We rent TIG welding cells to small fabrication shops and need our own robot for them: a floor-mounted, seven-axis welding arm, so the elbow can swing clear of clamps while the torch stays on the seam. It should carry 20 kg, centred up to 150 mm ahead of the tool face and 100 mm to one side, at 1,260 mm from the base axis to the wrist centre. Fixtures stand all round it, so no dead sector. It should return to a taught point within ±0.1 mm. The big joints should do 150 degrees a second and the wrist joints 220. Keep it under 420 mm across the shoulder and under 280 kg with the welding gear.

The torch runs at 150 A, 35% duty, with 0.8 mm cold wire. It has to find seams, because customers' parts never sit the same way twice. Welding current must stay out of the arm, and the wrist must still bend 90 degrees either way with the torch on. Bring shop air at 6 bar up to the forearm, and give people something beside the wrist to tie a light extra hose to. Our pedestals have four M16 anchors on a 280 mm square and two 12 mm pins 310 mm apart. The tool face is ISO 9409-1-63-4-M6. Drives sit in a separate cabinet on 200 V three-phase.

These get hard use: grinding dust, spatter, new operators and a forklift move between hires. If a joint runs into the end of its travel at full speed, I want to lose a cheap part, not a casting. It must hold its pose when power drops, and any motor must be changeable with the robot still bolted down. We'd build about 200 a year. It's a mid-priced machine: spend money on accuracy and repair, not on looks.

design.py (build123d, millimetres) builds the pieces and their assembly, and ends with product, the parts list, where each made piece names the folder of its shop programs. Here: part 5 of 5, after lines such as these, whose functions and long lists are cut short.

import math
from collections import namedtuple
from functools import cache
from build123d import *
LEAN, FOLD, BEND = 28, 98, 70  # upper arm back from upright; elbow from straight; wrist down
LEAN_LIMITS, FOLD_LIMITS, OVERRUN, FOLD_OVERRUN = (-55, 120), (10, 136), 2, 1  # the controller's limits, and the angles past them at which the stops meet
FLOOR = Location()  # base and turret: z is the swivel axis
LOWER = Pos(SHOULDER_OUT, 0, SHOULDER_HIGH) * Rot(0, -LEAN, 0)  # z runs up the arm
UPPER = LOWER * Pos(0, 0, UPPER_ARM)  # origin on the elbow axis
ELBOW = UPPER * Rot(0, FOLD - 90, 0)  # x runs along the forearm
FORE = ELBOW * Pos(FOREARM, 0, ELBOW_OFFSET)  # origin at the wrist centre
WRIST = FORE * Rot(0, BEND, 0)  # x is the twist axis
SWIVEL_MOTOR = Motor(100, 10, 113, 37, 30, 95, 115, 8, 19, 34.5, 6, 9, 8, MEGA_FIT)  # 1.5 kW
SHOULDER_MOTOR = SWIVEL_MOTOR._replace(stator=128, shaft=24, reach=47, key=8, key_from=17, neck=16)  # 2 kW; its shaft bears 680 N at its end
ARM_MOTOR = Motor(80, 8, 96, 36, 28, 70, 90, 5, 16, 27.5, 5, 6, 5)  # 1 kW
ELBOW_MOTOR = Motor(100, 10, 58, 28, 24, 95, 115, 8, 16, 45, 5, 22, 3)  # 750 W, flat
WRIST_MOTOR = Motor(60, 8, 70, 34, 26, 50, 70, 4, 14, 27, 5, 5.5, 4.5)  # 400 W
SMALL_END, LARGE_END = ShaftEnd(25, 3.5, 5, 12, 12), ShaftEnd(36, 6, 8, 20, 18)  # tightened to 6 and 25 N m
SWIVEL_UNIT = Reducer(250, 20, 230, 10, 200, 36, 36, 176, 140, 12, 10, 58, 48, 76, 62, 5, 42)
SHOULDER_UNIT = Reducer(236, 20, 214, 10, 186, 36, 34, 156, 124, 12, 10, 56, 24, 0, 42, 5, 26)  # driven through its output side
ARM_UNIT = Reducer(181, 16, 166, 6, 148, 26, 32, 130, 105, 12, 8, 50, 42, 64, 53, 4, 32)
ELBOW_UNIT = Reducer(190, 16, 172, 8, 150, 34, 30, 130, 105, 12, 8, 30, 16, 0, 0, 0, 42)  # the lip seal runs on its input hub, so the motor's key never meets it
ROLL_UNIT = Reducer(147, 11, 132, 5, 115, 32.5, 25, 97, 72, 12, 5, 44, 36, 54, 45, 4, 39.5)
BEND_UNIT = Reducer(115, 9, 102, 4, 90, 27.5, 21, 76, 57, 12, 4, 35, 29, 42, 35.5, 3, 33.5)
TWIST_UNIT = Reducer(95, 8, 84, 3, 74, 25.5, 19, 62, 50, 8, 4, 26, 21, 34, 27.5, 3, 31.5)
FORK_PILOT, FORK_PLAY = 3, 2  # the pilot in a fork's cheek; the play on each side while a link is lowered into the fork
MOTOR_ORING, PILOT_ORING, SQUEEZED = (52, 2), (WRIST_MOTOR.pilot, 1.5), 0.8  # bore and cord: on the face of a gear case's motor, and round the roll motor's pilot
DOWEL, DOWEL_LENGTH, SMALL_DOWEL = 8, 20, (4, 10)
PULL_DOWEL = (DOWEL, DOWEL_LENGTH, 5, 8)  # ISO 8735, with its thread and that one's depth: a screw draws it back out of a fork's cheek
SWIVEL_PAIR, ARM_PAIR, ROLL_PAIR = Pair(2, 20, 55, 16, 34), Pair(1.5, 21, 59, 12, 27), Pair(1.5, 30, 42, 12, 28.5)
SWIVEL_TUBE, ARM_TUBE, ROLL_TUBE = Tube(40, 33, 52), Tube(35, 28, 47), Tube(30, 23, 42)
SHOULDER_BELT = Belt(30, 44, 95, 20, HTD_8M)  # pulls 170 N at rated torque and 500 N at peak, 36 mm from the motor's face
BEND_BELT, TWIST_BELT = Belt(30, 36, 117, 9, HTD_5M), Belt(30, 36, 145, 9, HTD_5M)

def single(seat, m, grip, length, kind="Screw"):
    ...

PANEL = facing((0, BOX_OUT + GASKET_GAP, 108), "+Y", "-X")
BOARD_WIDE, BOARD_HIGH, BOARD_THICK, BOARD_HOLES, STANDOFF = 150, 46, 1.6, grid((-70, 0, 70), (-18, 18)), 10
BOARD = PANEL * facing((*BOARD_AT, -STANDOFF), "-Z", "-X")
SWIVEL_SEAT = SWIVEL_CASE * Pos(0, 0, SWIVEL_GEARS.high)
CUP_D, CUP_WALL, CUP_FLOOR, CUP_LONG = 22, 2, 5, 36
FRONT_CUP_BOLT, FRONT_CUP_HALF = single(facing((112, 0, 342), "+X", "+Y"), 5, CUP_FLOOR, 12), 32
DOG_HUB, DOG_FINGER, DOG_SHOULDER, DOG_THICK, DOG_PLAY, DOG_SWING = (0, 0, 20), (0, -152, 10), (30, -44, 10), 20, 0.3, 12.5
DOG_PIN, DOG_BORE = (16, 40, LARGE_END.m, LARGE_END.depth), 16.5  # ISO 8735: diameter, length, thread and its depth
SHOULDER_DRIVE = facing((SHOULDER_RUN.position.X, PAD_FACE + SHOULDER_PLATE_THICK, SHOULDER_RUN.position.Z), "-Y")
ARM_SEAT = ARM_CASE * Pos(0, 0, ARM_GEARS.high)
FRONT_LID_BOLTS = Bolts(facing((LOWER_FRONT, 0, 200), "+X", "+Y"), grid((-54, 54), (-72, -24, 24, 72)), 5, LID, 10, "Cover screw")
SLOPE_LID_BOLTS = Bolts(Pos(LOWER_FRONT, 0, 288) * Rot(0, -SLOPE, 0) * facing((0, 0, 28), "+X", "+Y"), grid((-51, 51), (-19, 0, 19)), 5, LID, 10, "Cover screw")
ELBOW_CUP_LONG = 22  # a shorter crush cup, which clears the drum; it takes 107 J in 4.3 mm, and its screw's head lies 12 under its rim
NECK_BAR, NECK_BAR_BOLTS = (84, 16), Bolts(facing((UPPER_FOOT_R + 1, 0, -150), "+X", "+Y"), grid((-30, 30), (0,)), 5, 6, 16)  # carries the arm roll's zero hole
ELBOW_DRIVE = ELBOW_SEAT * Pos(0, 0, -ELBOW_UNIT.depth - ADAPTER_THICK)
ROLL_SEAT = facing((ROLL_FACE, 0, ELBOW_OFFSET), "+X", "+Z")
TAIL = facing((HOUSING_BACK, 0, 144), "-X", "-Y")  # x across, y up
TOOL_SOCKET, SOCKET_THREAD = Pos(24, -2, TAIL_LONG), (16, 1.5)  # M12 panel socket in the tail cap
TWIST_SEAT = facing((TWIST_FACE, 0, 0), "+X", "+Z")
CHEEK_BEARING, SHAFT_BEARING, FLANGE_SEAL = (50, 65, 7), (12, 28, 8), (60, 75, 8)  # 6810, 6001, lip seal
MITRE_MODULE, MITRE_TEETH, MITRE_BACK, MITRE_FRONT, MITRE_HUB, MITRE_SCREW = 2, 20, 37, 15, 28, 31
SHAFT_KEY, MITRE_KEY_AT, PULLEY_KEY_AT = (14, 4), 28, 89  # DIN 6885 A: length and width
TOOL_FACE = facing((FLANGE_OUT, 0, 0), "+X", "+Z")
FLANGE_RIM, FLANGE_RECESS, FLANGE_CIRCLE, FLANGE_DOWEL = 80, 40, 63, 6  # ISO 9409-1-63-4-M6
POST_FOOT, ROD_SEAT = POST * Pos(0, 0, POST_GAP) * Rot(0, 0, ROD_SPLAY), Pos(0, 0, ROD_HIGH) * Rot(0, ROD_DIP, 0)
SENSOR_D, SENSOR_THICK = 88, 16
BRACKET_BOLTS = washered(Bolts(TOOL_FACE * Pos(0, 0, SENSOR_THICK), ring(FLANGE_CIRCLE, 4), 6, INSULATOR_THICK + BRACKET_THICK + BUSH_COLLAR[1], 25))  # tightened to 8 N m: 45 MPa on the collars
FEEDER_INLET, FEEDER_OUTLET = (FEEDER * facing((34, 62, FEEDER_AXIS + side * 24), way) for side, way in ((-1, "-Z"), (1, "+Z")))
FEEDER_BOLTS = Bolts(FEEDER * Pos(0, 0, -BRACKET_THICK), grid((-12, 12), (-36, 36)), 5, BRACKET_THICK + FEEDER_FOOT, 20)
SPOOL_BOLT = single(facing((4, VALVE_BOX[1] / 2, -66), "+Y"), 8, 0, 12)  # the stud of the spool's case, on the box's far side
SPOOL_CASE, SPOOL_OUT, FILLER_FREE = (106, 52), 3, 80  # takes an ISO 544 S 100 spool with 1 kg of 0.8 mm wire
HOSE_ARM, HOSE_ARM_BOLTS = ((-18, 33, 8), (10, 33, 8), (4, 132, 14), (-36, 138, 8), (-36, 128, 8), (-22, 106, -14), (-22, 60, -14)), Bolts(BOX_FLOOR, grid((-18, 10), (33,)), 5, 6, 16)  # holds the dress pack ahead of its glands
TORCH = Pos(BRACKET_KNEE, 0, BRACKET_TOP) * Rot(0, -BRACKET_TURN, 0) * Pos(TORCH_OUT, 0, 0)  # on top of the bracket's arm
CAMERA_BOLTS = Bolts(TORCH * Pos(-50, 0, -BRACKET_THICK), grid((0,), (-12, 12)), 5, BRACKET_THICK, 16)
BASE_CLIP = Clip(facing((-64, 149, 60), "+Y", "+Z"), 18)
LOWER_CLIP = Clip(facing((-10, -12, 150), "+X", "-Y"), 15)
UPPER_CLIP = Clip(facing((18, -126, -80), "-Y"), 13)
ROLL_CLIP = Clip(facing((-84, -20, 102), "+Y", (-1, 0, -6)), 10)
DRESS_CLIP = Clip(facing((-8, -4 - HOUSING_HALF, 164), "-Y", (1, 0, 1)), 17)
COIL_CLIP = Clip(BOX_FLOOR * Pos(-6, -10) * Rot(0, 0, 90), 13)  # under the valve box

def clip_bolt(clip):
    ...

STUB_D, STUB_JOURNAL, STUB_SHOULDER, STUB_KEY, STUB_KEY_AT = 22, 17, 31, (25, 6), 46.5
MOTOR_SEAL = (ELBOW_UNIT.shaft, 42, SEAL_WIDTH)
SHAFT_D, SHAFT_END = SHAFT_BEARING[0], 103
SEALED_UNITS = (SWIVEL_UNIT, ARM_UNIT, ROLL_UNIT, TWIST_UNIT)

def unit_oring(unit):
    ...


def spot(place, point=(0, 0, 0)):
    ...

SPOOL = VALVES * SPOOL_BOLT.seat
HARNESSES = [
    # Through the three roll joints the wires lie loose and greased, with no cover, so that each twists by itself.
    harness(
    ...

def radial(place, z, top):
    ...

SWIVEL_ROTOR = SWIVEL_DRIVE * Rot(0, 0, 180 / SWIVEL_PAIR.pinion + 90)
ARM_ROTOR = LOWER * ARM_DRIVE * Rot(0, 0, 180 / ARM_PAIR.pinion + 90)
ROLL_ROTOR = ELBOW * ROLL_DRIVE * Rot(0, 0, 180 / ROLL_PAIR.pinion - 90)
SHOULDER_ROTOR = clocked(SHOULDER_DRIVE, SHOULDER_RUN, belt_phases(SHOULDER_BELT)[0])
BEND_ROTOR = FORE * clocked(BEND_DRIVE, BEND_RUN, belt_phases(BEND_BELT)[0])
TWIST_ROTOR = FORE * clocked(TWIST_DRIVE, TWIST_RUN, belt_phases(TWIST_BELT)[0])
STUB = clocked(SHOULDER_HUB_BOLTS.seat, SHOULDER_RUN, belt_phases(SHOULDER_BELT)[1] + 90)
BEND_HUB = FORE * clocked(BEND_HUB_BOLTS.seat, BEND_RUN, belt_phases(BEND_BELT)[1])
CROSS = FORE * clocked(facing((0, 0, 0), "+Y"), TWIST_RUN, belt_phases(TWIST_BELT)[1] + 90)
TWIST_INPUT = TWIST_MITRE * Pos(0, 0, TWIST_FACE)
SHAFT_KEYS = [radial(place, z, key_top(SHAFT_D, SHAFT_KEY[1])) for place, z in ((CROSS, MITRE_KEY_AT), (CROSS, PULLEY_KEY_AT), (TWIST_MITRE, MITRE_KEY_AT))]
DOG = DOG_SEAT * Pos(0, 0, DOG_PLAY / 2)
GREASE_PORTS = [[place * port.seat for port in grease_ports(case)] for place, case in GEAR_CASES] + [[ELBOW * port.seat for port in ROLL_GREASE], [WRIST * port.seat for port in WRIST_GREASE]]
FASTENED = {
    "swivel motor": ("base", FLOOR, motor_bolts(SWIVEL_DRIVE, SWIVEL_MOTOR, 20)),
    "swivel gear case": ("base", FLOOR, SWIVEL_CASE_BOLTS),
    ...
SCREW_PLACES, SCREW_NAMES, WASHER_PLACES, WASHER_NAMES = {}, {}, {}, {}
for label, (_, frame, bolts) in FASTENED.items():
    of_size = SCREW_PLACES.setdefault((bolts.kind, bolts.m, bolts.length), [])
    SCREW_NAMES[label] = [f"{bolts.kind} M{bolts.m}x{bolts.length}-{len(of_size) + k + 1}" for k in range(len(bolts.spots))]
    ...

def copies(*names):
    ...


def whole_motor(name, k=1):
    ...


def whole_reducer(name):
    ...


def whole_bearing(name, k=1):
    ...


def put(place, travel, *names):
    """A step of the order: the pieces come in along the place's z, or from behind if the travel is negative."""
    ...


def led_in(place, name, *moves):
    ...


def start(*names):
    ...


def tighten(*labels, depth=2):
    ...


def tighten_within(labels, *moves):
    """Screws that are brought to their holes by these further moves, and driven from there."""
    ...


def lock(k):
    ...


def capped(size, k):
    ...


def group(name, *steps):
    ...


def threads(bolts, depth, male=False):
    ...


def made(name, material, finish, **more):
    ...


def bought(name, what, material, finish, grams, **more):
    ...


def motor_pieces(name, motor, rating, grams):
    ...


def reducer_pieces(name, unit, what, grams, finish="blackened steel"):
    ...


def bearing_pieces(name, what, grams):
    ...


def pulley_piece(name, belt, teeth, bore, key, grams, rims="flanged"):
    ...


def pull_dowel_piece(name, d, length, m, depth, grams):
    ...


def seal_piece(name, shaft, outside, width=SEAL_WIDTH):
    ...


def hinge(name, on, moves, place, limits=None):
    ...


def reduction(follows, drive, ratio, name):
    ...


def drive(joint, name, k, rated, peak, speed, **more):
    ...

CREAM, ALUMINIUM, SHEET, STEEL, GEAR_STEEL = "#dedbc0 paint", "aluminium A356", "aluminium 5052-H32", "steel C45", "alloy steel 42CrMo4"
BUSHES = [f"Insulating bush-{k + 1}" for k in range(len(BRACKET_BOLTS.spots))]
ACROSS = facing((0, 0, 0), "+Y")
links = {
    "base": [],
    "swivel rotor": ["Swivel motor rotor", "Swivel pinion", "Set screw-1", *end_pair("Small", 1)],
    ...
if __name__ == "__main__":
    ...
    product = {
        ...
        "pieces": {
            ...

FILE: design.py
            **made("Guide rod", GEAR_STEEL, "blackened steel"),
            **made("Encoder board", "FR4", "green"),
            **motor_pieces("Swivel", SWIVEL_MOTOR, "1.5 kW 4.77 N m", 5900),
            **motor_pieces("Shoulder", SHOULDER_MOTOR, "2 kW 6.37 N m, brake holding 7 N m", 6800),
            **motor_pieces("Arm", ARM_MOTOR, "1 kW 3.18 N m", 3700),
            **motor_pieces("Elbow", ELBOW_MOTOR, "750 W 2.39 N m, flat", 3800),
            **motor_pieces("Wrist", WRIST_MOTOR, "400 W 1.27 N m", 1700),
            **reducer_pieces("Swivel", SWIVEL_UNIT, "cycloidal reducer, hollow, size 100, 36.75 to 1, 980 N m", 19500, CREAM),
            **reducer_pieces("Shoulder", SHOULDER_UNIT, "cycloidal reducer, sealed and greased, size 110, 111 to 1, 1078 N m", 17400),
            **reducer_pieces("Arm", ARM_UNIT, "cycloidal reducer, hollow, size 27, 36.57 to 1, 265 N m", 8500),
            **reducer_pieces("Elbow", ELBOW_UNIT, "cycloidal reducer, sealed and greased, size 40, 153 to 1, 412 N m", 9300, CREAM),
            **reducer_pieces("Roll", ROLL_UNIT, "strain wave reducer, hollow-shaft unit 32 with gear flange, 80 to 1, 118 N m", 4100, CREAM),
            **reducer_pieces("Bend", BEND_UNIT, "strain wave reducer, sealed and greased, hollow-shaft high-torque unit 25, 80 to 1, 82 N m", 2050),
            **reducer_pieces("Twist", TWIST_UNIT, "strain wave reducer, high-torque unit 20, 80 to 1, 44 N m", 1350),
            **bearing_pieces("Side", "sealed ball bearing 80 x 100 x 10 (61816-2RS)", 150),
            **bearing_pieces("Cheek", "sealed ball bearing 50 x 65 x 7 (61810-2RS)", 52),
            **bearing_pieces("Shaft", "sealed ball bearing 12 x 28 x 8, clearance C3", 22),
            **bearing_pieces("Stub", "sealed ball bearing 25 x 47 x 12 (6005-2RS)", 80),
            **seal_piece("Swivel seal", SWIVEL_TUBE.outside, SWIVEL_TUBE.seal),
            **seal_piece("Arm seal", ARM_TUBE.outside, ARM_TUBE.seal),
            **seal_piece("Roll seal", ROLL_TUBE.outside, ROLL_TUBE.seal),
            **seal_piece("Elbow seal", *MOTOR_SEAL),
            **seal_piece("Flange seal", *FLANGE_SEAL),
            **{f"{name} O-ring": {"bought": f"ORING {bore:g}x{cord}"} for name, (bore, cord) in (*zip(("Swivel", "Arm", "Roll", "Twist"), map(unit_oring, SEALED_UNITS)), ("Motor", MOTOR_ORING), ("Pilot", PILOT_ORING))},
            **{f"{name} belt": {"bought": f"timing belt round-tooth {belt.tooth.pitch} mm, {belt.width} wide, endless, {belt.teeth * belt.tooth.pitch} long", "material": "rubber", "finish": "black rubber", "grams": round(belt.width * belt.teeth * belt.tooth.pitch**2 / 1250), "flexible": True} for name, belt in (("Shoulder", SHOULDER_BELT), ("Bend", BEND_BELT), ("Twist", TWIST_BELT))},

            **pulley_piece("Shoulder motor pulley", SHOULDER_BELT, SHOULDER_BELT.driver, SHOULDER_MOTOR.shaft, SHOULDER_MOTOR.key, 250, "no flanges"),
            **pulley_piece("Shoulder pulley", SHOULDER_BELT, SHOULDER_BELT.driven, STUB_D, STUB_KEY[1], 590),
            **pulley_piece("Wrist motor pulley", BEND_BELT, BEND_BELT.driver, WRIST_MOTOR.shaft, WRIST_MOTOR.key, 65),
            **pulley_piece("Twist pulley", TWIST_BELT, TWIST_BELT.driven, SHAFT_D, SHAFT_KEY[1], 100, "no flanges"),
            **bought("Mitre gear", "mitre bevel gear, module 2, 20 teeth, zerol, hardened and ground, bore 12, keyway", "alloy steel", "grey steel", 110, threads=threads(single(radial(FLOOR, MITRE_SCREW, MITRE_HUB / 2), 4, 0, 0), 6.2)),
            **bought("Key", "parallel key DIN 6885 A 6 x 6 x 25", "steel", "bright steel", 7),
            **bought("Shaft key", "parallel key DIN 6885 A 4 x 4 x 14", "steel", "bright steel", 2),
            **pull_dowel_piece("Dog pin", *DOG_PIN, 56),
            **pull_dowel_piece("Pull dowel", *PULL_DOWEL, 7),
            **bought("Small end washer", "countersunk shaft-end washer 25 x 3.5 for M5", "steel", "blackened steel", 12),
            **bought("Large end washer", "countersunk shaft-end washer 36 x 6 for M8", "steel", "zinc steel", 42),
            **{f"{size} end screw": {"bought": f"ISO10642 M{end.m}x{end.length}"} for size, end in (("Small", SMALL_END), ("Large", LARGE_END))},
            **bought("Support ring", "hardened support ring 25 x 32 x 2", "spring steel", "bright steel", 5),
            **bought("Deck seal", "EPDM edge trim, light grey, U section for 2 mm sheet, cut to length", "rubber EPDM", "#c4c2b4 plastic", 16),
            **bought("Insulating bush", "flanged insulating bush for M6, 8 x 10, collar 20 x 2", "glass epoxy", "dark grey plastic", 1),
            **bought("Tool pin", "ceramic dowel pin 6 x 14", "zirconia ceramic", "white plastic", 2),
            **bought("Air coupling", "miniature air coupling M6, self-closing, with a barb for 4 x 2.5 hose", "brass", "nickel", 18, threads=threads(single(FLOOR, 6, 0, 0), 5.5, True)),
            **bought("Washer M4", "plain washer, small series, 4.3 x 8 x 0.5, 300 HV", "steel", "blackened steel", 0.15),
            **bought("Washer M6", "thick plain washer, 6.4 x 17 x 3, 300 HV", "steel", "blackened steel", 4.6),
            **bought("Power socket", "heavy-duty panel socket 24 B, 46 crimp contacts and leading earth, 500 V 16 A", "aluminium", "grey paint", 320),
            **bought("Signal socket", "heavy-duty panel socket 6 B, 24 crimp contacts, 250 V 10 A", "aluminium", "grey paint", 170),
            **bought("Tool socket", "M12 panel socket, 8 solder contacts, 30 V 2 A", "brass", "nickel", 18, threads=[{"male": True, "d": d, "pitch": pitch, "from": [0, 0, a], "to": [0, 0, b]} for d, pitch, a, b in ((*SOCKET_THREAD, 0, -10), (12, 1, 4, 13))]),
            **bought("Tool plug", "M12 angled cable plug, 8 contacts, 30 V 2 A", "TPU", "black plastic", 14, threads=[{"male": False, "d": 12, "pitch": 1, "from": [0, 0, 5], "to": [0, 0, 13]}]),
            **bought("Clip spacer", "spacer tube 10 x 5.3 x 30", "aluminium", "aluminium", 5),
            **bought("Standoff", "hexagon standoff M3 x 10, tapped through", "brass", "brass", 2, threads=threads(single(Pos(0, 0, STANDOFF), 3, 0, 0), STANDOFF)),
            **bought("Grease nipple", "grease nipple DIN 71412 A M6", "steel", "zinc steel", 3, threads=threads(single(FLOOR, 6, 0, 0), 5.5, True)),
            **bought("Screw plug", "screw plug M6 with collar and sealing face", "steel", "blackened steel", 4, threads=threads(single(FLOOR, 6, 0, 0), 5.5, True)),
            **bought("Earth lock washer", "serrated lock washer, form A, for M5", "spring steel", "zinc steel", 0.3),
            **bought("Deck grommet", "blind grommet for a 25 mm hole", "rubber", "black rubber", 3),
            **bought("Access grommet", "blind grommet for a 9 mm hole", "rubber", "black rubber", 1),
            **bought("Shim", "shim ring 12 x 18 x 1", "spring steel", "bright steel", 1),
            **{f"{name} clip": {"bought": f"cushioned cable clip {clip.d} mm, M5", "material": "zinc steel", "finish": "zinc steel", "grams": 8} for name, clip in (("Base", BASE_CLIP), ("Shoulder", LOWER_CLIP), ("Elbow", UPPER_CLIP), ("Roll", ROLL_CLIP), ("Dress", DRESS_CLIP))},
            **bought("Force sensor", "six-axis force and torque sensor, 88 mm, 24 V 2 W", "aluminium", "aluminium", 400, threads=threads(BRACKET_BOLTS._replace(seat=Pos(0, 0, SENSOR_THICK)), 13)),
            **bought("Wire feeder", "cold-wire feed head with NEMA 23 stepper motor and insulated drive rolls, 24 V 20 W", "steel", "grey steel", 1100),
            **bought("Valve box", "torch junction box with insulated 150 A feed-through, gas solenoid valve and feeder driver, 24 V 5 W", "aluminium", "black paint", 650, threads=threads(FEEDER_BOLTS._replace(seat=FLOOR), 11) + threads(clip_bolt(COIL_CLIP), 11) + threads(HOSE_ARM_BOLTS, 11) + threads(SPOOL_BOLT, SPOOL_BOLT.length + 2)),
            **bought("Spool case", "spool case with lid, hand nut and braked spindle, loaded with an S 100 spool of 0.8 mm filler wire", "PC", "black plastic", 1200, threads=threads(SPOOL_BOLT._replace(seat=FLOOR), SPOOL_BOLT.length, True)),
            **bought("Seam camera", "weld seam camera on its stem, 24 V 3 W", "aluminium", "aluminium", 280, threads=threads(CAMERA_BOLTS._replace(seat=FLOOR), 12)),
            **bought("Torch body", "TIG machine torch 150 A, barrel 25", "brass", "black plastic", 330),
            **bought("Wire guide", "cold-wire nozzle with copper tip, on a rod holder with clamp collar, for a 25 mm barrel", "aluminium", "black anodised aluminium", 260),
            **bought("Torch nozzle", "TIG machine torch 150 A, barrel 25", "alumina", "dark grey plastic", 30),
            "Dowel": {"bought": f"ISO2338 {DOWEL}x{DOWEL_LENGTH}"},
            "Small dowel": {"bought": f"ISO2338 {SMALL_DOWEL[0]}x{SMALL_DOWEL[1]}"},
            "Rod nut": {"bought": "ISO4035 M8", "finish": "blackened steel"},
            **{f"Washer M{m}": {"bought": f"ISO7089 M{m}", "finish": "blackened steel"} for m in (5, 8)},
            "Flange dowel": {"bought": f"ISO2338 {FLANGE_DOWEL}x10"},
            "Set screw": {"bought": "ISO4026 M4x4"},
            "Rod set screw": {"bought": "ISO4026 M5x6"},
            **{f"{kind} M{m}x{length}": {"bought": f"{'ISO4762' if kind == 'Screw' else 'ISO7380'} M{m}x{length}", "finish": "blackened steel" if kind == "Screw" else CREAM} for kind, m, length in SCREW_PLACES},
        },
        "bodies": {body: copies(*names) + [name for label, (on, _, _) in FASTENED.items() if on == body for name in SCREW_NAMES[label] + WASHER_NAMES.get(label, [])] for body, names in links.items()},
        "joins": [
            *[[*copies(*pair), "press"] for pair in (
                ("Swivel guide", "Swivel reducer output"), ("Arm guide", "Arm reducer output"), ("Roll guide", "Roll reducer output"),
                ("Swivel seal", "Swivel gear case"), ("Arm seal", "Arm gear case"), ("Roll seal", "Elbow housing"), ("Elbow seal", "Elbow motor flange"), ("Flange seal", "Wrist cap"),
                ("Dowel-1", "Base"), ("Dowel-2", "Base"), ("Dowel-3", "Lower arm"), ("Dowel-4", "Lower arm"), ("Flange dowel", "Tool flange"),
                ("Side bearing outer ring-1", "Lower arm"), ("Side bearing outer ring-2", "Elbow housing"), ("Cheek bearing inner ring", "Bevel cartridge"),
                ("Stub bearing inner ring", "Shoulder stub"), ("Stub carrier", "Turret"), ("Dog pin", "Turret"),
                ("Dowel-5", "Swivel reducer output"), ("Pull dowel-1", "Shoulder reducer output"), ("Dowel-6", "Arm reducer output"), ("Pull dowel-2", "Elbow reducer output"),
                ("Small dowel-1", "Roll reducer output"), ("Small dowel-2", "Roll spacer"), ("Small dowel-3", "Bend reducer output"), ("Small dowel-4", "Twist reducer output"),
                ("Small dowel-5", "Tool bracket"), ("Small dowel-6", "Tool bracket"), ("Tool pin", "Force sensor"),
                ("Shaft bearing inner ring-1", "Cross shaft"), ("Shaft bearing inner ring-2", "Cross shaft"),
                ("Deck grommet", "Deck cover"), ("Access grommet-1", "Elbow housing"), ("Access grommet-2", "Elbow housing"), ("Access grommet-3", "Deck cover"),
            )],
            ["Deck seal-1", "Deck cover-1", "glue"],
            ["Torch body-1", "Torch clamp-1", "clamp"],
            ["Torch body-1", "Wire guide-1", "clamp"],
        ],
        "joints": [
            hinge("swivel", "base", "turret", SWIVEL_SEAT, [-180, 180]),
            hinge("shoulder", "turret", "lower arm", LOWER * ACROSS, [LEAN + limit for limit in LEAN_LIMITS]),
            hinge("arm roll", "lower arm", "upper arm", LOWER * ARM_SEAT, [-180, 180]),
            hinge("elbow", "upper arm", "elbow housing", UPPER * ACROSS, [limit - FOLD for limit in FOLD_LIMITS]),  # between the two links; with the shoulder's travel the forearm sweeps 301 degrees
            hinge("forearm roll", "elbow housing", "forearm", ELBOW * ROLL_SEAT, [-180, 180]),
            hinge("bend", "forearm", "wrist", FORE * ACROSS, [-90 - BEND, 90 - BEND]),  # the feeder would meet the forearm at about 105
            hinge("twist", "wrist", "tool", WRIST * TWIST_SEAT, [-180, 180]),
            hinge("dog", "turret", "dog", DOG, [-DOG_SWING, DOG_SWING]),  # hangs free on its pin
            hinge("swivel input", "base", "swivel input", SWIVEL_SEAT),
            hinge("swivel rotor", "base", "swivel rotor", SWIVEL_ROTOR),
            hinge("shoulder input", "turret", "shoulder input", STUB),
            hinge("shoulder rotor", "turret", "shoulder rotor", SHOULDER_ROTOR),
            hinge("arm input", "lower arm", "arm input", LOWER * ARM_SEAT),
            hinge("arm rotor", "lower arm", "arm rotor", ARM_ROTOR),
            hinge("elbow rotor", "elbow housing", "elbow rotor", ELBOW * ELBOW_DRIVE),
            hinge("roll input", "elbow housing", "roll input", ELBOW * ROLL_SEAT),
            hinge("roll rotor", "elbow housing", "roll rotor", ROLL_ROTOR),
            hinge("bend input", "forearm", "bend input", BEND_HUB),
            hinge("bend rotor", "forearm", "bend rotor", BEND_ROTOR),
            hinge("twist input", "wrist", "twist input", TWIST_INPUT),
            hinge("cross shaft", "wrist", "cross shaft", CROSS),
            hinge("twist rotor", "forearm", "twist rotor", TWIST_ROTOR),
        ],
        "stops": [{"joint": "dog", "at": sign * DOG_SWING, "between": ["Stop dog-1", f"Crush cup-{k}"]} for k, sign in ((1, -1), (2, 1))],
        "followers": [{"joint": "dog", "between": ["Stop dog-1", "Swivel gear case-1"], "pushed": True}],
        "couples": [
            reduction("swivel input", "swivel", 36.75, "Swivel"),
            reduction("shoulder input", "shoulder", 110, "Shoulder"),
            reduction("arm input", "arm roll", 36.57, "Arm"),
            reduction("elbow rotor", "elbow", -153, "Elbow"),
            reduction("roll input", "forearm roll", -80, "Roll"),
            reduction("bend input", "bend", 80, "Bend"),
            reduction("twist input", "twist", -80, "Twist"),
            *[{"follows": f"{name.lower()} rotor", "drive": f"{name.lower()} input", "ratio": -pair.wheel / pair.pinion, "between": copies(f"{name} pinion", f"{name} wheel")} for name, pair in (("Swivel", SWIVEL_PAIR), ("Arm", ARM_PAIR), ("Roll", ROLL_PAIR))],
            {"follows": "cross shaft", "drive": "twist input", "ratio": -1, "between": ["Mitre gear-1", "Mitre gear-2"]},
            {"follows": "shoulder rotor", "drive": "shoulder input", "between": copies("Shoulder motor pulley", "Shoulder pulley"), "belt": "Shoulder belt-1"},
            {"follows": "bend rotor", "drive": "bend input", "between": copies("Wrist motor pulley-1", "Bend pulley"), "belt": "Bend belt-1"},
            {"follows": "twist rotor", "drive": "cross shaft", "between": copies("Wrist motor pulley-2", "Twist pulley"), "belt": "Twist belt-1"},  # the bend turns this belt too, which the controller takes out; only the twist is coupled
        ],
        "drives": [  # motor torque x ratio x efficiency, or the reducer's rating where that is less
            drive("swivel", "Swivel", 1, 385, 1150, 170),
            drive("shoulder", "Shoulder", 1, 820, 2450, 170),
            drive("arm roll", "Arm", 1, 260, 660, 170),
            drive("elbow", "Elbow", 1, 290, 870, 170),
            drive("forearm roll", "Wrist", 1, 98, 295, 250),
            drive("bend", "Wrist", 2, 82, 178, 250),
            drive("twist", "Wrist", 3, 44, 96, 300, **{"with": "bend"}),
        ],
        "tools": [{"on": "Tool flange-1", "at": spot(WRIST * TOOL_FACE), "payload_kg": 20}],
        "harnesses": HARNESSES,
        "cables": [{"d": 0.8, "finish": "bright steel", "through": [["tool", spot(WRIST * FEEDER_INLET, (0, 0, out))] for out in (FILLER_FREE, 0)]}],  # filler wire, off its spool
        "order": [
            start("Base"),
            put(PANEL, 60, "Earth lock washer-1"), *tighten("earth", depth=60), put(PANEL, 10, "Panel gasket"),
            put(FLOOR, 20, "Dowel-1", "Dowel-2"),
            group("swivel motor", start(*whole_motor("Swivel")), put(FLOOR, 40, "Swivel pinion"), *capped("Small", 1), lock(1)),
            group("swivel drive", start("Swivel gear case"), put(FLOOR, 80, "Swivel seal"), put(FLOOR, -10, "Motor O-ring-1"), put(FLOOR, -50, "@swivel motor"), *tighten("swivel motor")),
            put(FLOOR, 220, "@swivel drive"), *tighten("swivel gear case"),
            group("swivel reducer", start(*whole_reducer("Swivel")), put(FLOOR, -40, "Swivel O-ring"), put(FLOOR, -20, "Swivel wheel"), *tighten("swivel wheel")),
            put(FLOOR, 80, "@swivel reducer"), *tighten("swivel case"),
            put(FLOOR, 120, "Swivel guide"), put(FLOOR, 20, "Dowel-5"),
            put(FLOOR, 40, "Turret"), *tighten("swivel output"),
            put(DOG, 30, "Crush cup-1", "Crush cup-2"), put(FRONT_CUP_BOLT.seat, 30, "Crush cup-3"), *tighten("near dog cup", "far dog cup", "front cup", depth=CUP_LONG),
            put(DOG, 30, "Dog pin"), put(DOG, 30, "Stop dog"), *capped("Large", 3),
            group("lower arm", start("Lower arm"), put(ACROSS, 20, *whole_bearing("Side")), put(ACROSS, -80, *whole_reducer("Shoulder")), *tighten("shoulder case")),
            led_in(FLOOR, "@lower arm", (0, FORK_PILOT + FORK_PLAY, 0), (0, 0, 320)),
            put(ACROSS, -90, "Pull dowel-1"), *tighten("shoulder output"),
            put(ACROSS, 110, "Trunnion-1"), *tighten("shoulder trunnion"),
            put(STUB, 100, "Shoulder stub"), *tighten("shoulder stub"),
            put(STUB, 80, "Stub carrier"), put(STUB, 80, *whole_bearing("Stub")), put(STUB, 60, "Support ring"), led_in(STUB, "Key", (8, 0, 0), (0, 0, 60)),
            put(STUB, 60, "Shoulder pulley"), *capped("Large", 2), lock(5),
            group("shoulder motor", start(*whole_motor("Shoulder")), put(SHOULDER_DRIVE, 80, "Shoulder motor plate"), *tighten("shoulder motor"), put(SHOULDER_DRIVE, 50, "Shoulder motor pulley"), *capped("Large", 1), lock(4)),
            put(ACROSS, 350, "@shoulder motor"),
            {"put": ["Shoulder belt-1"], "in_place": "wound"},  # each belt is endless: it is slipped on, and its motor's plate is then drawn back in its slots and screwed tight
            *tighten("shoulder draw"), *tighten_within(["shoulder plate"], (0, 35, 0), (0, 0, 115), (-200, 0, 0)),
            put(LOWER, 20, "Dowel-3", "Dowel-4"),
            group("arm motor", start(*whole_motor("Arm")), put(LOWER, 40, "Arm pinion"), *capped("Small", 2), lock(2)),
            group("arm drive", start("Arm gear case"), put(LOWER, 70, "Arm seal"), put(LOWER, -10, "Motor O-ring-2"), put(LOWER, -50, "@arm motor"), *tighten("arm motor")),
            led_in(LOWER, "@arm drive", (0, 0, 30), (-30, 0, 0), (0, 0, 170)), *tighten("arm gear case"),
            group("arm reducer", start(*whole_reducer("Arm")), put(LOWER, -40, "Arm O-ring"), put(LOWER, -20, "Arm wheel"), *tighten("arm wheel")),
            put(LOWER, 70, "@arm reducer"), *tighten("arm case"),
            put(LOWER, 100, "Arm guide"), put(LOWER, 20, "Dowel-6"),
            put(LOWER, 40, "Upper arm"), *tighten("arm output"),
            put(ACROSS, -80, "Earth lock washer-2"), *tighten("arm earth", depth=80), put(UPPER * NECK_BAR_BOLTS.seat, 15, "Neck bar"), *tighten("neck bar"),
            put(UPPER, 220, "Crotch lid", "Elbow cup-1", "Elbow cup-2"), *tighten("crotch lid"), *tighten("opening cup", "folding cup", depth=ELBOW_CUP_LONG),
            group("elbow flange", start("Elbow motor flange"), put(ACROSS, 20, "Elbow seal")),
            group("elbow drive", start(*whole_reducer("Elbow")), put(ACROSS, -20, "@elbow flange"), *tighten("elbow flange"), put(ACROSS, -60, *whole_motor("Elbow")), *tighten("elbow motor")),
            group("roll motor", start(*whole_motor("Wrist")), put(ROLL_ROTOR, 40, "Pilot O-ring"), put(ROLL_ROTOR, 40, "Roll pinion"), *capped("Small", 3), lock(3)),
            group("roll reducer", start(*whole_reducer("Roll")), put(ROLL_ROTOR, -40, "Roll O-ring"), put(ROLL_ROTOR, -20, "Roll wheel"), *tighten("roll wheel")),
            group(
                "elbow", start("Elbow housing"), put(ACROSS, -20, *whole_bearing("Side", 2)), put(ROLL_ROTOR, 70, "Roll seal"),
                put(ROLL_ROTOR, -200, "@roll motor"), *tighten("roll motor"), put(ROLL_ROTOR, 70, "@roll reducer"), *tighten("roll case"), put(ROLL_ROTOR, 100, "Roll guide"),
                put(ACROSS, 180, "@elbow drive"), *tighten("elbow case"),  # this motor is changed with the housing lifted out of its fork
            ),
            led_in(UPPER, "@elbow", (0, -FORK_PILOT - FORK_PLAY, 0), (0, 0, 220)),
            put(ACROSS, 40, "Pull dowel-2"), *tighten("elbow output"),
            put(ACROSS, -110, "Trunnion-2"), *tighten("elbow trunnion"),
            put(ROLL_ROTOR, 15, "Small dowel-1"), put(ROLL_ROTOR, 20, "Roll spacer"), put(ROLL_ROTOR, 15, "Small dowel-2"), put(ROLL_ROTOR, 30, "Forearm"), *tighten("roll output", depth=200),
            led_in(FORE, "Window lid", (10, 0, 0), (0, 0, 140)), *tighten("window lid"),
            put(ROLL_ROTOR, 160, "Wrist body"),
            group("bend reducer", start(*whole_reducer("Bend")), put(BEND_HUB, 20, "Bend pulley"), *tighten("bend pulley"), put(ACROSS, 15, "Small dowel-3")),
            put(BEND_HUB, 60, "@bend reducer"), *tighten("bend case", "bend output"),
            group(
                "cartridge", start("Bevel cartridge"), put(ACROSS, -20, *whole_bearing("Shaft")), put(ACROSS, 70, "Cross shaft"), put(ACROSS, 45, *whole_bearing("Shaft", 2)),
                put(ACROSS, -30, "Shim-1"), put(SHAFT_KEYS[0], 10, "Shaft key-1"), put(ACROSS, -30, "Mitre gear-1"), lock(9), put(ACROSS, 60, *whole_bearing("Cheek")),
            ),
            put(ACROSS, 90, "@cartridge"), *tighten("cartridge"),
            put(ACROSS, 70, "Bearing housing"), *tighten("bearing housing"),
            put(ACROSS, 30, "Shim-2"), led_in(CROSS, "Shaft key-2", (5, 0, 0), (0, 0, 30)), group("twist pulley", start("Twist pulley"), lock(8)), put(ACROSS, 30, "@twist pulley"),  # its set screw is started first and tightened in place
            group("twist reducer", start(*whole_reducer("Twist")), put(TWIST_INPUT, -40, "Twist O-ring"), put(TWIST_INPUT, -20, "Twist shaft"), *tighten("twist shaft"), put(SHAFT_KEYS[2], 10, "Shaft key-3"), put(TWIST_INPUT, -30, "Mitre gear-2"), lock(10)),
            put(TWIST_INPUT, 90, "@twist reducer"),
            group("wrist cap", start("Wrist cap"), put(TWIST_INPUT, 15, "Flange seal")),
            put(TWIST_INPUT, 30, "@wrist cap"), *tighten("twist case"),
            put(TWIST_INPUT, 30, "Small dowel-4"), put(TWIST_INPUT, 30, "Tool flange"), *tighten("twist output"),
            group("twist motor", start(*whole_motor("Wrist", 3)), put(TWIST_ROTOR, 40, "Wrist motor plate-2"), *tighten("twist motor"), put(TWIST_ROTOR, 30, "Wrist motor pulley-2"), lock(7)),
            put(TWIST_ROTOR, 160, "@twist motor"),
            group("bend motor", start(*whole_motor("Wrist", 2)), put(BEND_ROTOR, 40, "Wrist motor plate-1"), *tighten("bend motor"), put(BEND_ROTOR, 30, "Wrist motor pulley-1"), lock(6)),
            put(BEND_ROTOR, 160, "@bend motor"),
            {"put": ["Bend belt-1"], "in_place": "wound"}, *tighten("bend plate"),
            {"put": ["Twist belt-1"], "in_place": "wound"}, *tighten("twist plate"),
            put(FORE, 60, "Clip spacer"), put(FORE, 60, "Roll clip"), *tighten("fore clip"),
            led_in(ELBOW, "Elbow clip-2", (0, 30, 0), (0, 0, 15), (-100, 0, 0)), *[led_in(ELBOW, name, (0, 15, 0), (-60, 0, 0)) for name in ("Clip spacer-2", "Roll clip-2")],
            *tighten("elbow clip", "roll clip", depth=190), put(ACROSS, 15, "Access grommet-1", "Access grommet-2"),
            put(ACROSS, -60, "Elbow clip-1"), *tighten("upper clip"),
            put(LOWER * LOWER_CLIP.seat, 170, "Shoulder clip-2"), *tighten("lower clip"),
            put(ACROSS, 30, "Base clip-2", "Shoulder clip-1"), *tighten("swivel clip", "cheek clip"),
            led_in(FLOOR, "Base clip-1", (0, 40, 0), (0, 0, 30), (0, 80, 0)), *tighten("base clip", depth=110),
            group("deck", start("Deck cover"), put(FLOOR, 15, "Deck seal"), put(FLOOR, 15, "Deck grommet", "Access grommet-3")),
            led_in(FLOOR, "@deck", (-75, 0, 112), (-250, 0, 0)), *tighten("deck"),
            led_in(FLOOR, "Crush cup-4", (-150, 0, 10)),
            *tighten_within(["deck knee"], (-150, 0, 0)), *tighten_within(["rear cup"], (0, 0, CUP_LONG - 15), (-150, 0, 0)),  # a straight driver reaches them with the arm upright
            group(
                "panel", start("Base panel"), put(PANEL, 30, "Power socket", "Signal socket", "Air coupling-2"), *tighten("power socket", "signal socket"),
                put(PANEL, -15, *[f"Standoff-{k + 1}" for k in range(len(BOARD_HOLES))]), *tighten("standoffs"), put(BOARD, 20, "Encoder board"), *tighten("board"),
                put(PANEL, -20, "Earth lock washer-3", "Earth lock washer-4"), *tighten("panel earths"),
            ),
            put(PANEL, 50, "@panel"), *tighten("panel"),
            put(ACROSS, -20, "Shoulder cover", "Elbow cover-1"), *tighten("shoulder cover", "near elbow cover"),
            put(ACROSS, 20, "Cable cover", "Elbow cover-2"), *tighten("cable cover", "far elbow cover"),
            put(LOWER * FRONT_LID_BOLTS.seat, 20, "Front lid"), *tighten("front lid"),
            put(LOWER * SLOPE_LID_BOLTS.seat, 20, "Slope lid"), *tighten("slope lid"),
            group("tail cap", start("Tail cap"), put(ELBOW * TAIL, 20, "Tool socket", "Elbow clip-4"), *tighten("hose clip")),
            put(ELBOW * TAIL, 40, "@tail cap"), *tighten("tail top", "tail bottom"), put(ELBOW * TAIL, 20, "Tool plug"),
            put(ACROSS, -40, "Forearm cover-1"), put(ACROSS, 40, "Forearm cover-2"), *tighten("near forearm cover", "far forearm cover"),
            put(FORE, 20, "Top plate"), put(FORE, -20, "Bottom lid"), *tighten("top plate", "bottom lid"), put(FORE, 15, "Air coupling", "Screw plug-5"),
            *[put(port, 15, f"{name}-{k + 1}") for k, ports in enumerate(GREASE_PORTS) for name, port in zip(("Grease nipple", "Screw plug"), ports)],
            group("rod post", start("Rod post"), put(FORE, -20, "Rod nut")), put(FORE, 20, "@rod post"), led_in(FORE * POST_FOOT * ROD_SEAT, "Guide rod", (40, 0, 0)), put(FORE, 15, "Rod set screw"),
            put(ACROSS, -20, "Dress clip"), put(FORE, -20, "Dress clip-3"), *tighten("dress clip", "gather clip"),
            put(TWIST_INPUT, 15, "Flange dowel"), put(TWIST_INPUT, 20, "Force sensor"), *tighten("sensor"),
            put(TWIST_INPUT, 15, "Tool pin"), put(TWIST_INPUT, 20, "Tool insulator"), put(TWIST_INPUT, 20, "Tool bracket"), put(TWIST_INPUT, 15, *BUSHES), *tighten("bracket"),
            put(WRIST * TORCH, 15, "Small dowel-5", "Small dowel-6"), put(WRIST * TORCH, 20, "Torch clamp"), *tighten("clamp"),
            put(WRIST, 20, "Wire feeder"), put(WRIST, -20, "Valve box"), *tighten("feeder"), put(WRIST, -20, "Elbow clip-3"), *tighten("coil clip"),
            put(WRIST, -20, "Hose arm"), put(WRIST, 20, "Dress clip-2"), *tighten("hose arm", "tool clip"),
            put(SPOOL, 20, "Spool case"), put(WRIST * TORCH, -20, "Seam camera"), *tighten("camera"),
            led_in(WRIST * TORCH, "Wire guide", (60, 0, 0)), put(WRIST * TORCH, 200, "Torch body", "Torch nozzle"), *tighten("pinch"),
        ],
        "show": [
            {"move": {"swivel": -25, "shoulder": 40, "elbow": -12, "bend": -28}, "seconds": 1.2},
            {"move": {"swivel": 20, "arm roll": -25, "forearm roll": 20, "twist": 25}, "seconds": 2, "steady": True},
            {"move": {"swivel": 60, "shoulder": 70, "arm roll": 70, "elbow": -55, "forearm roll": -70, "bend": -75, "twist": -80}, "seconds": 1.5},
            {"move": {"swivel": 0, "shoulder": -20, "arm roll": 0, "elbow": 22, "forearm roll": 0, "bend": -2, "twist": 0}, "seconds": 1.4},
            {"move": {"shoulder": 0, "elbow": 0, "bend": 0}, "seconds": 0.6},
        ],
        "stands": False,
        "mounted": ["Base-1"],  # by four M16 anchors, inside a fence with a switched gate
        "spec": {"grams": 236000, "volts": 200, "mates": [["Tool flange-1", "PCD 63"]], "loads": [{"on": "Tool flange-1", "newtons": 200, "way": [0, 0, -1]}]},  # 230 kg, and an estimated 6 kg of tool
    }
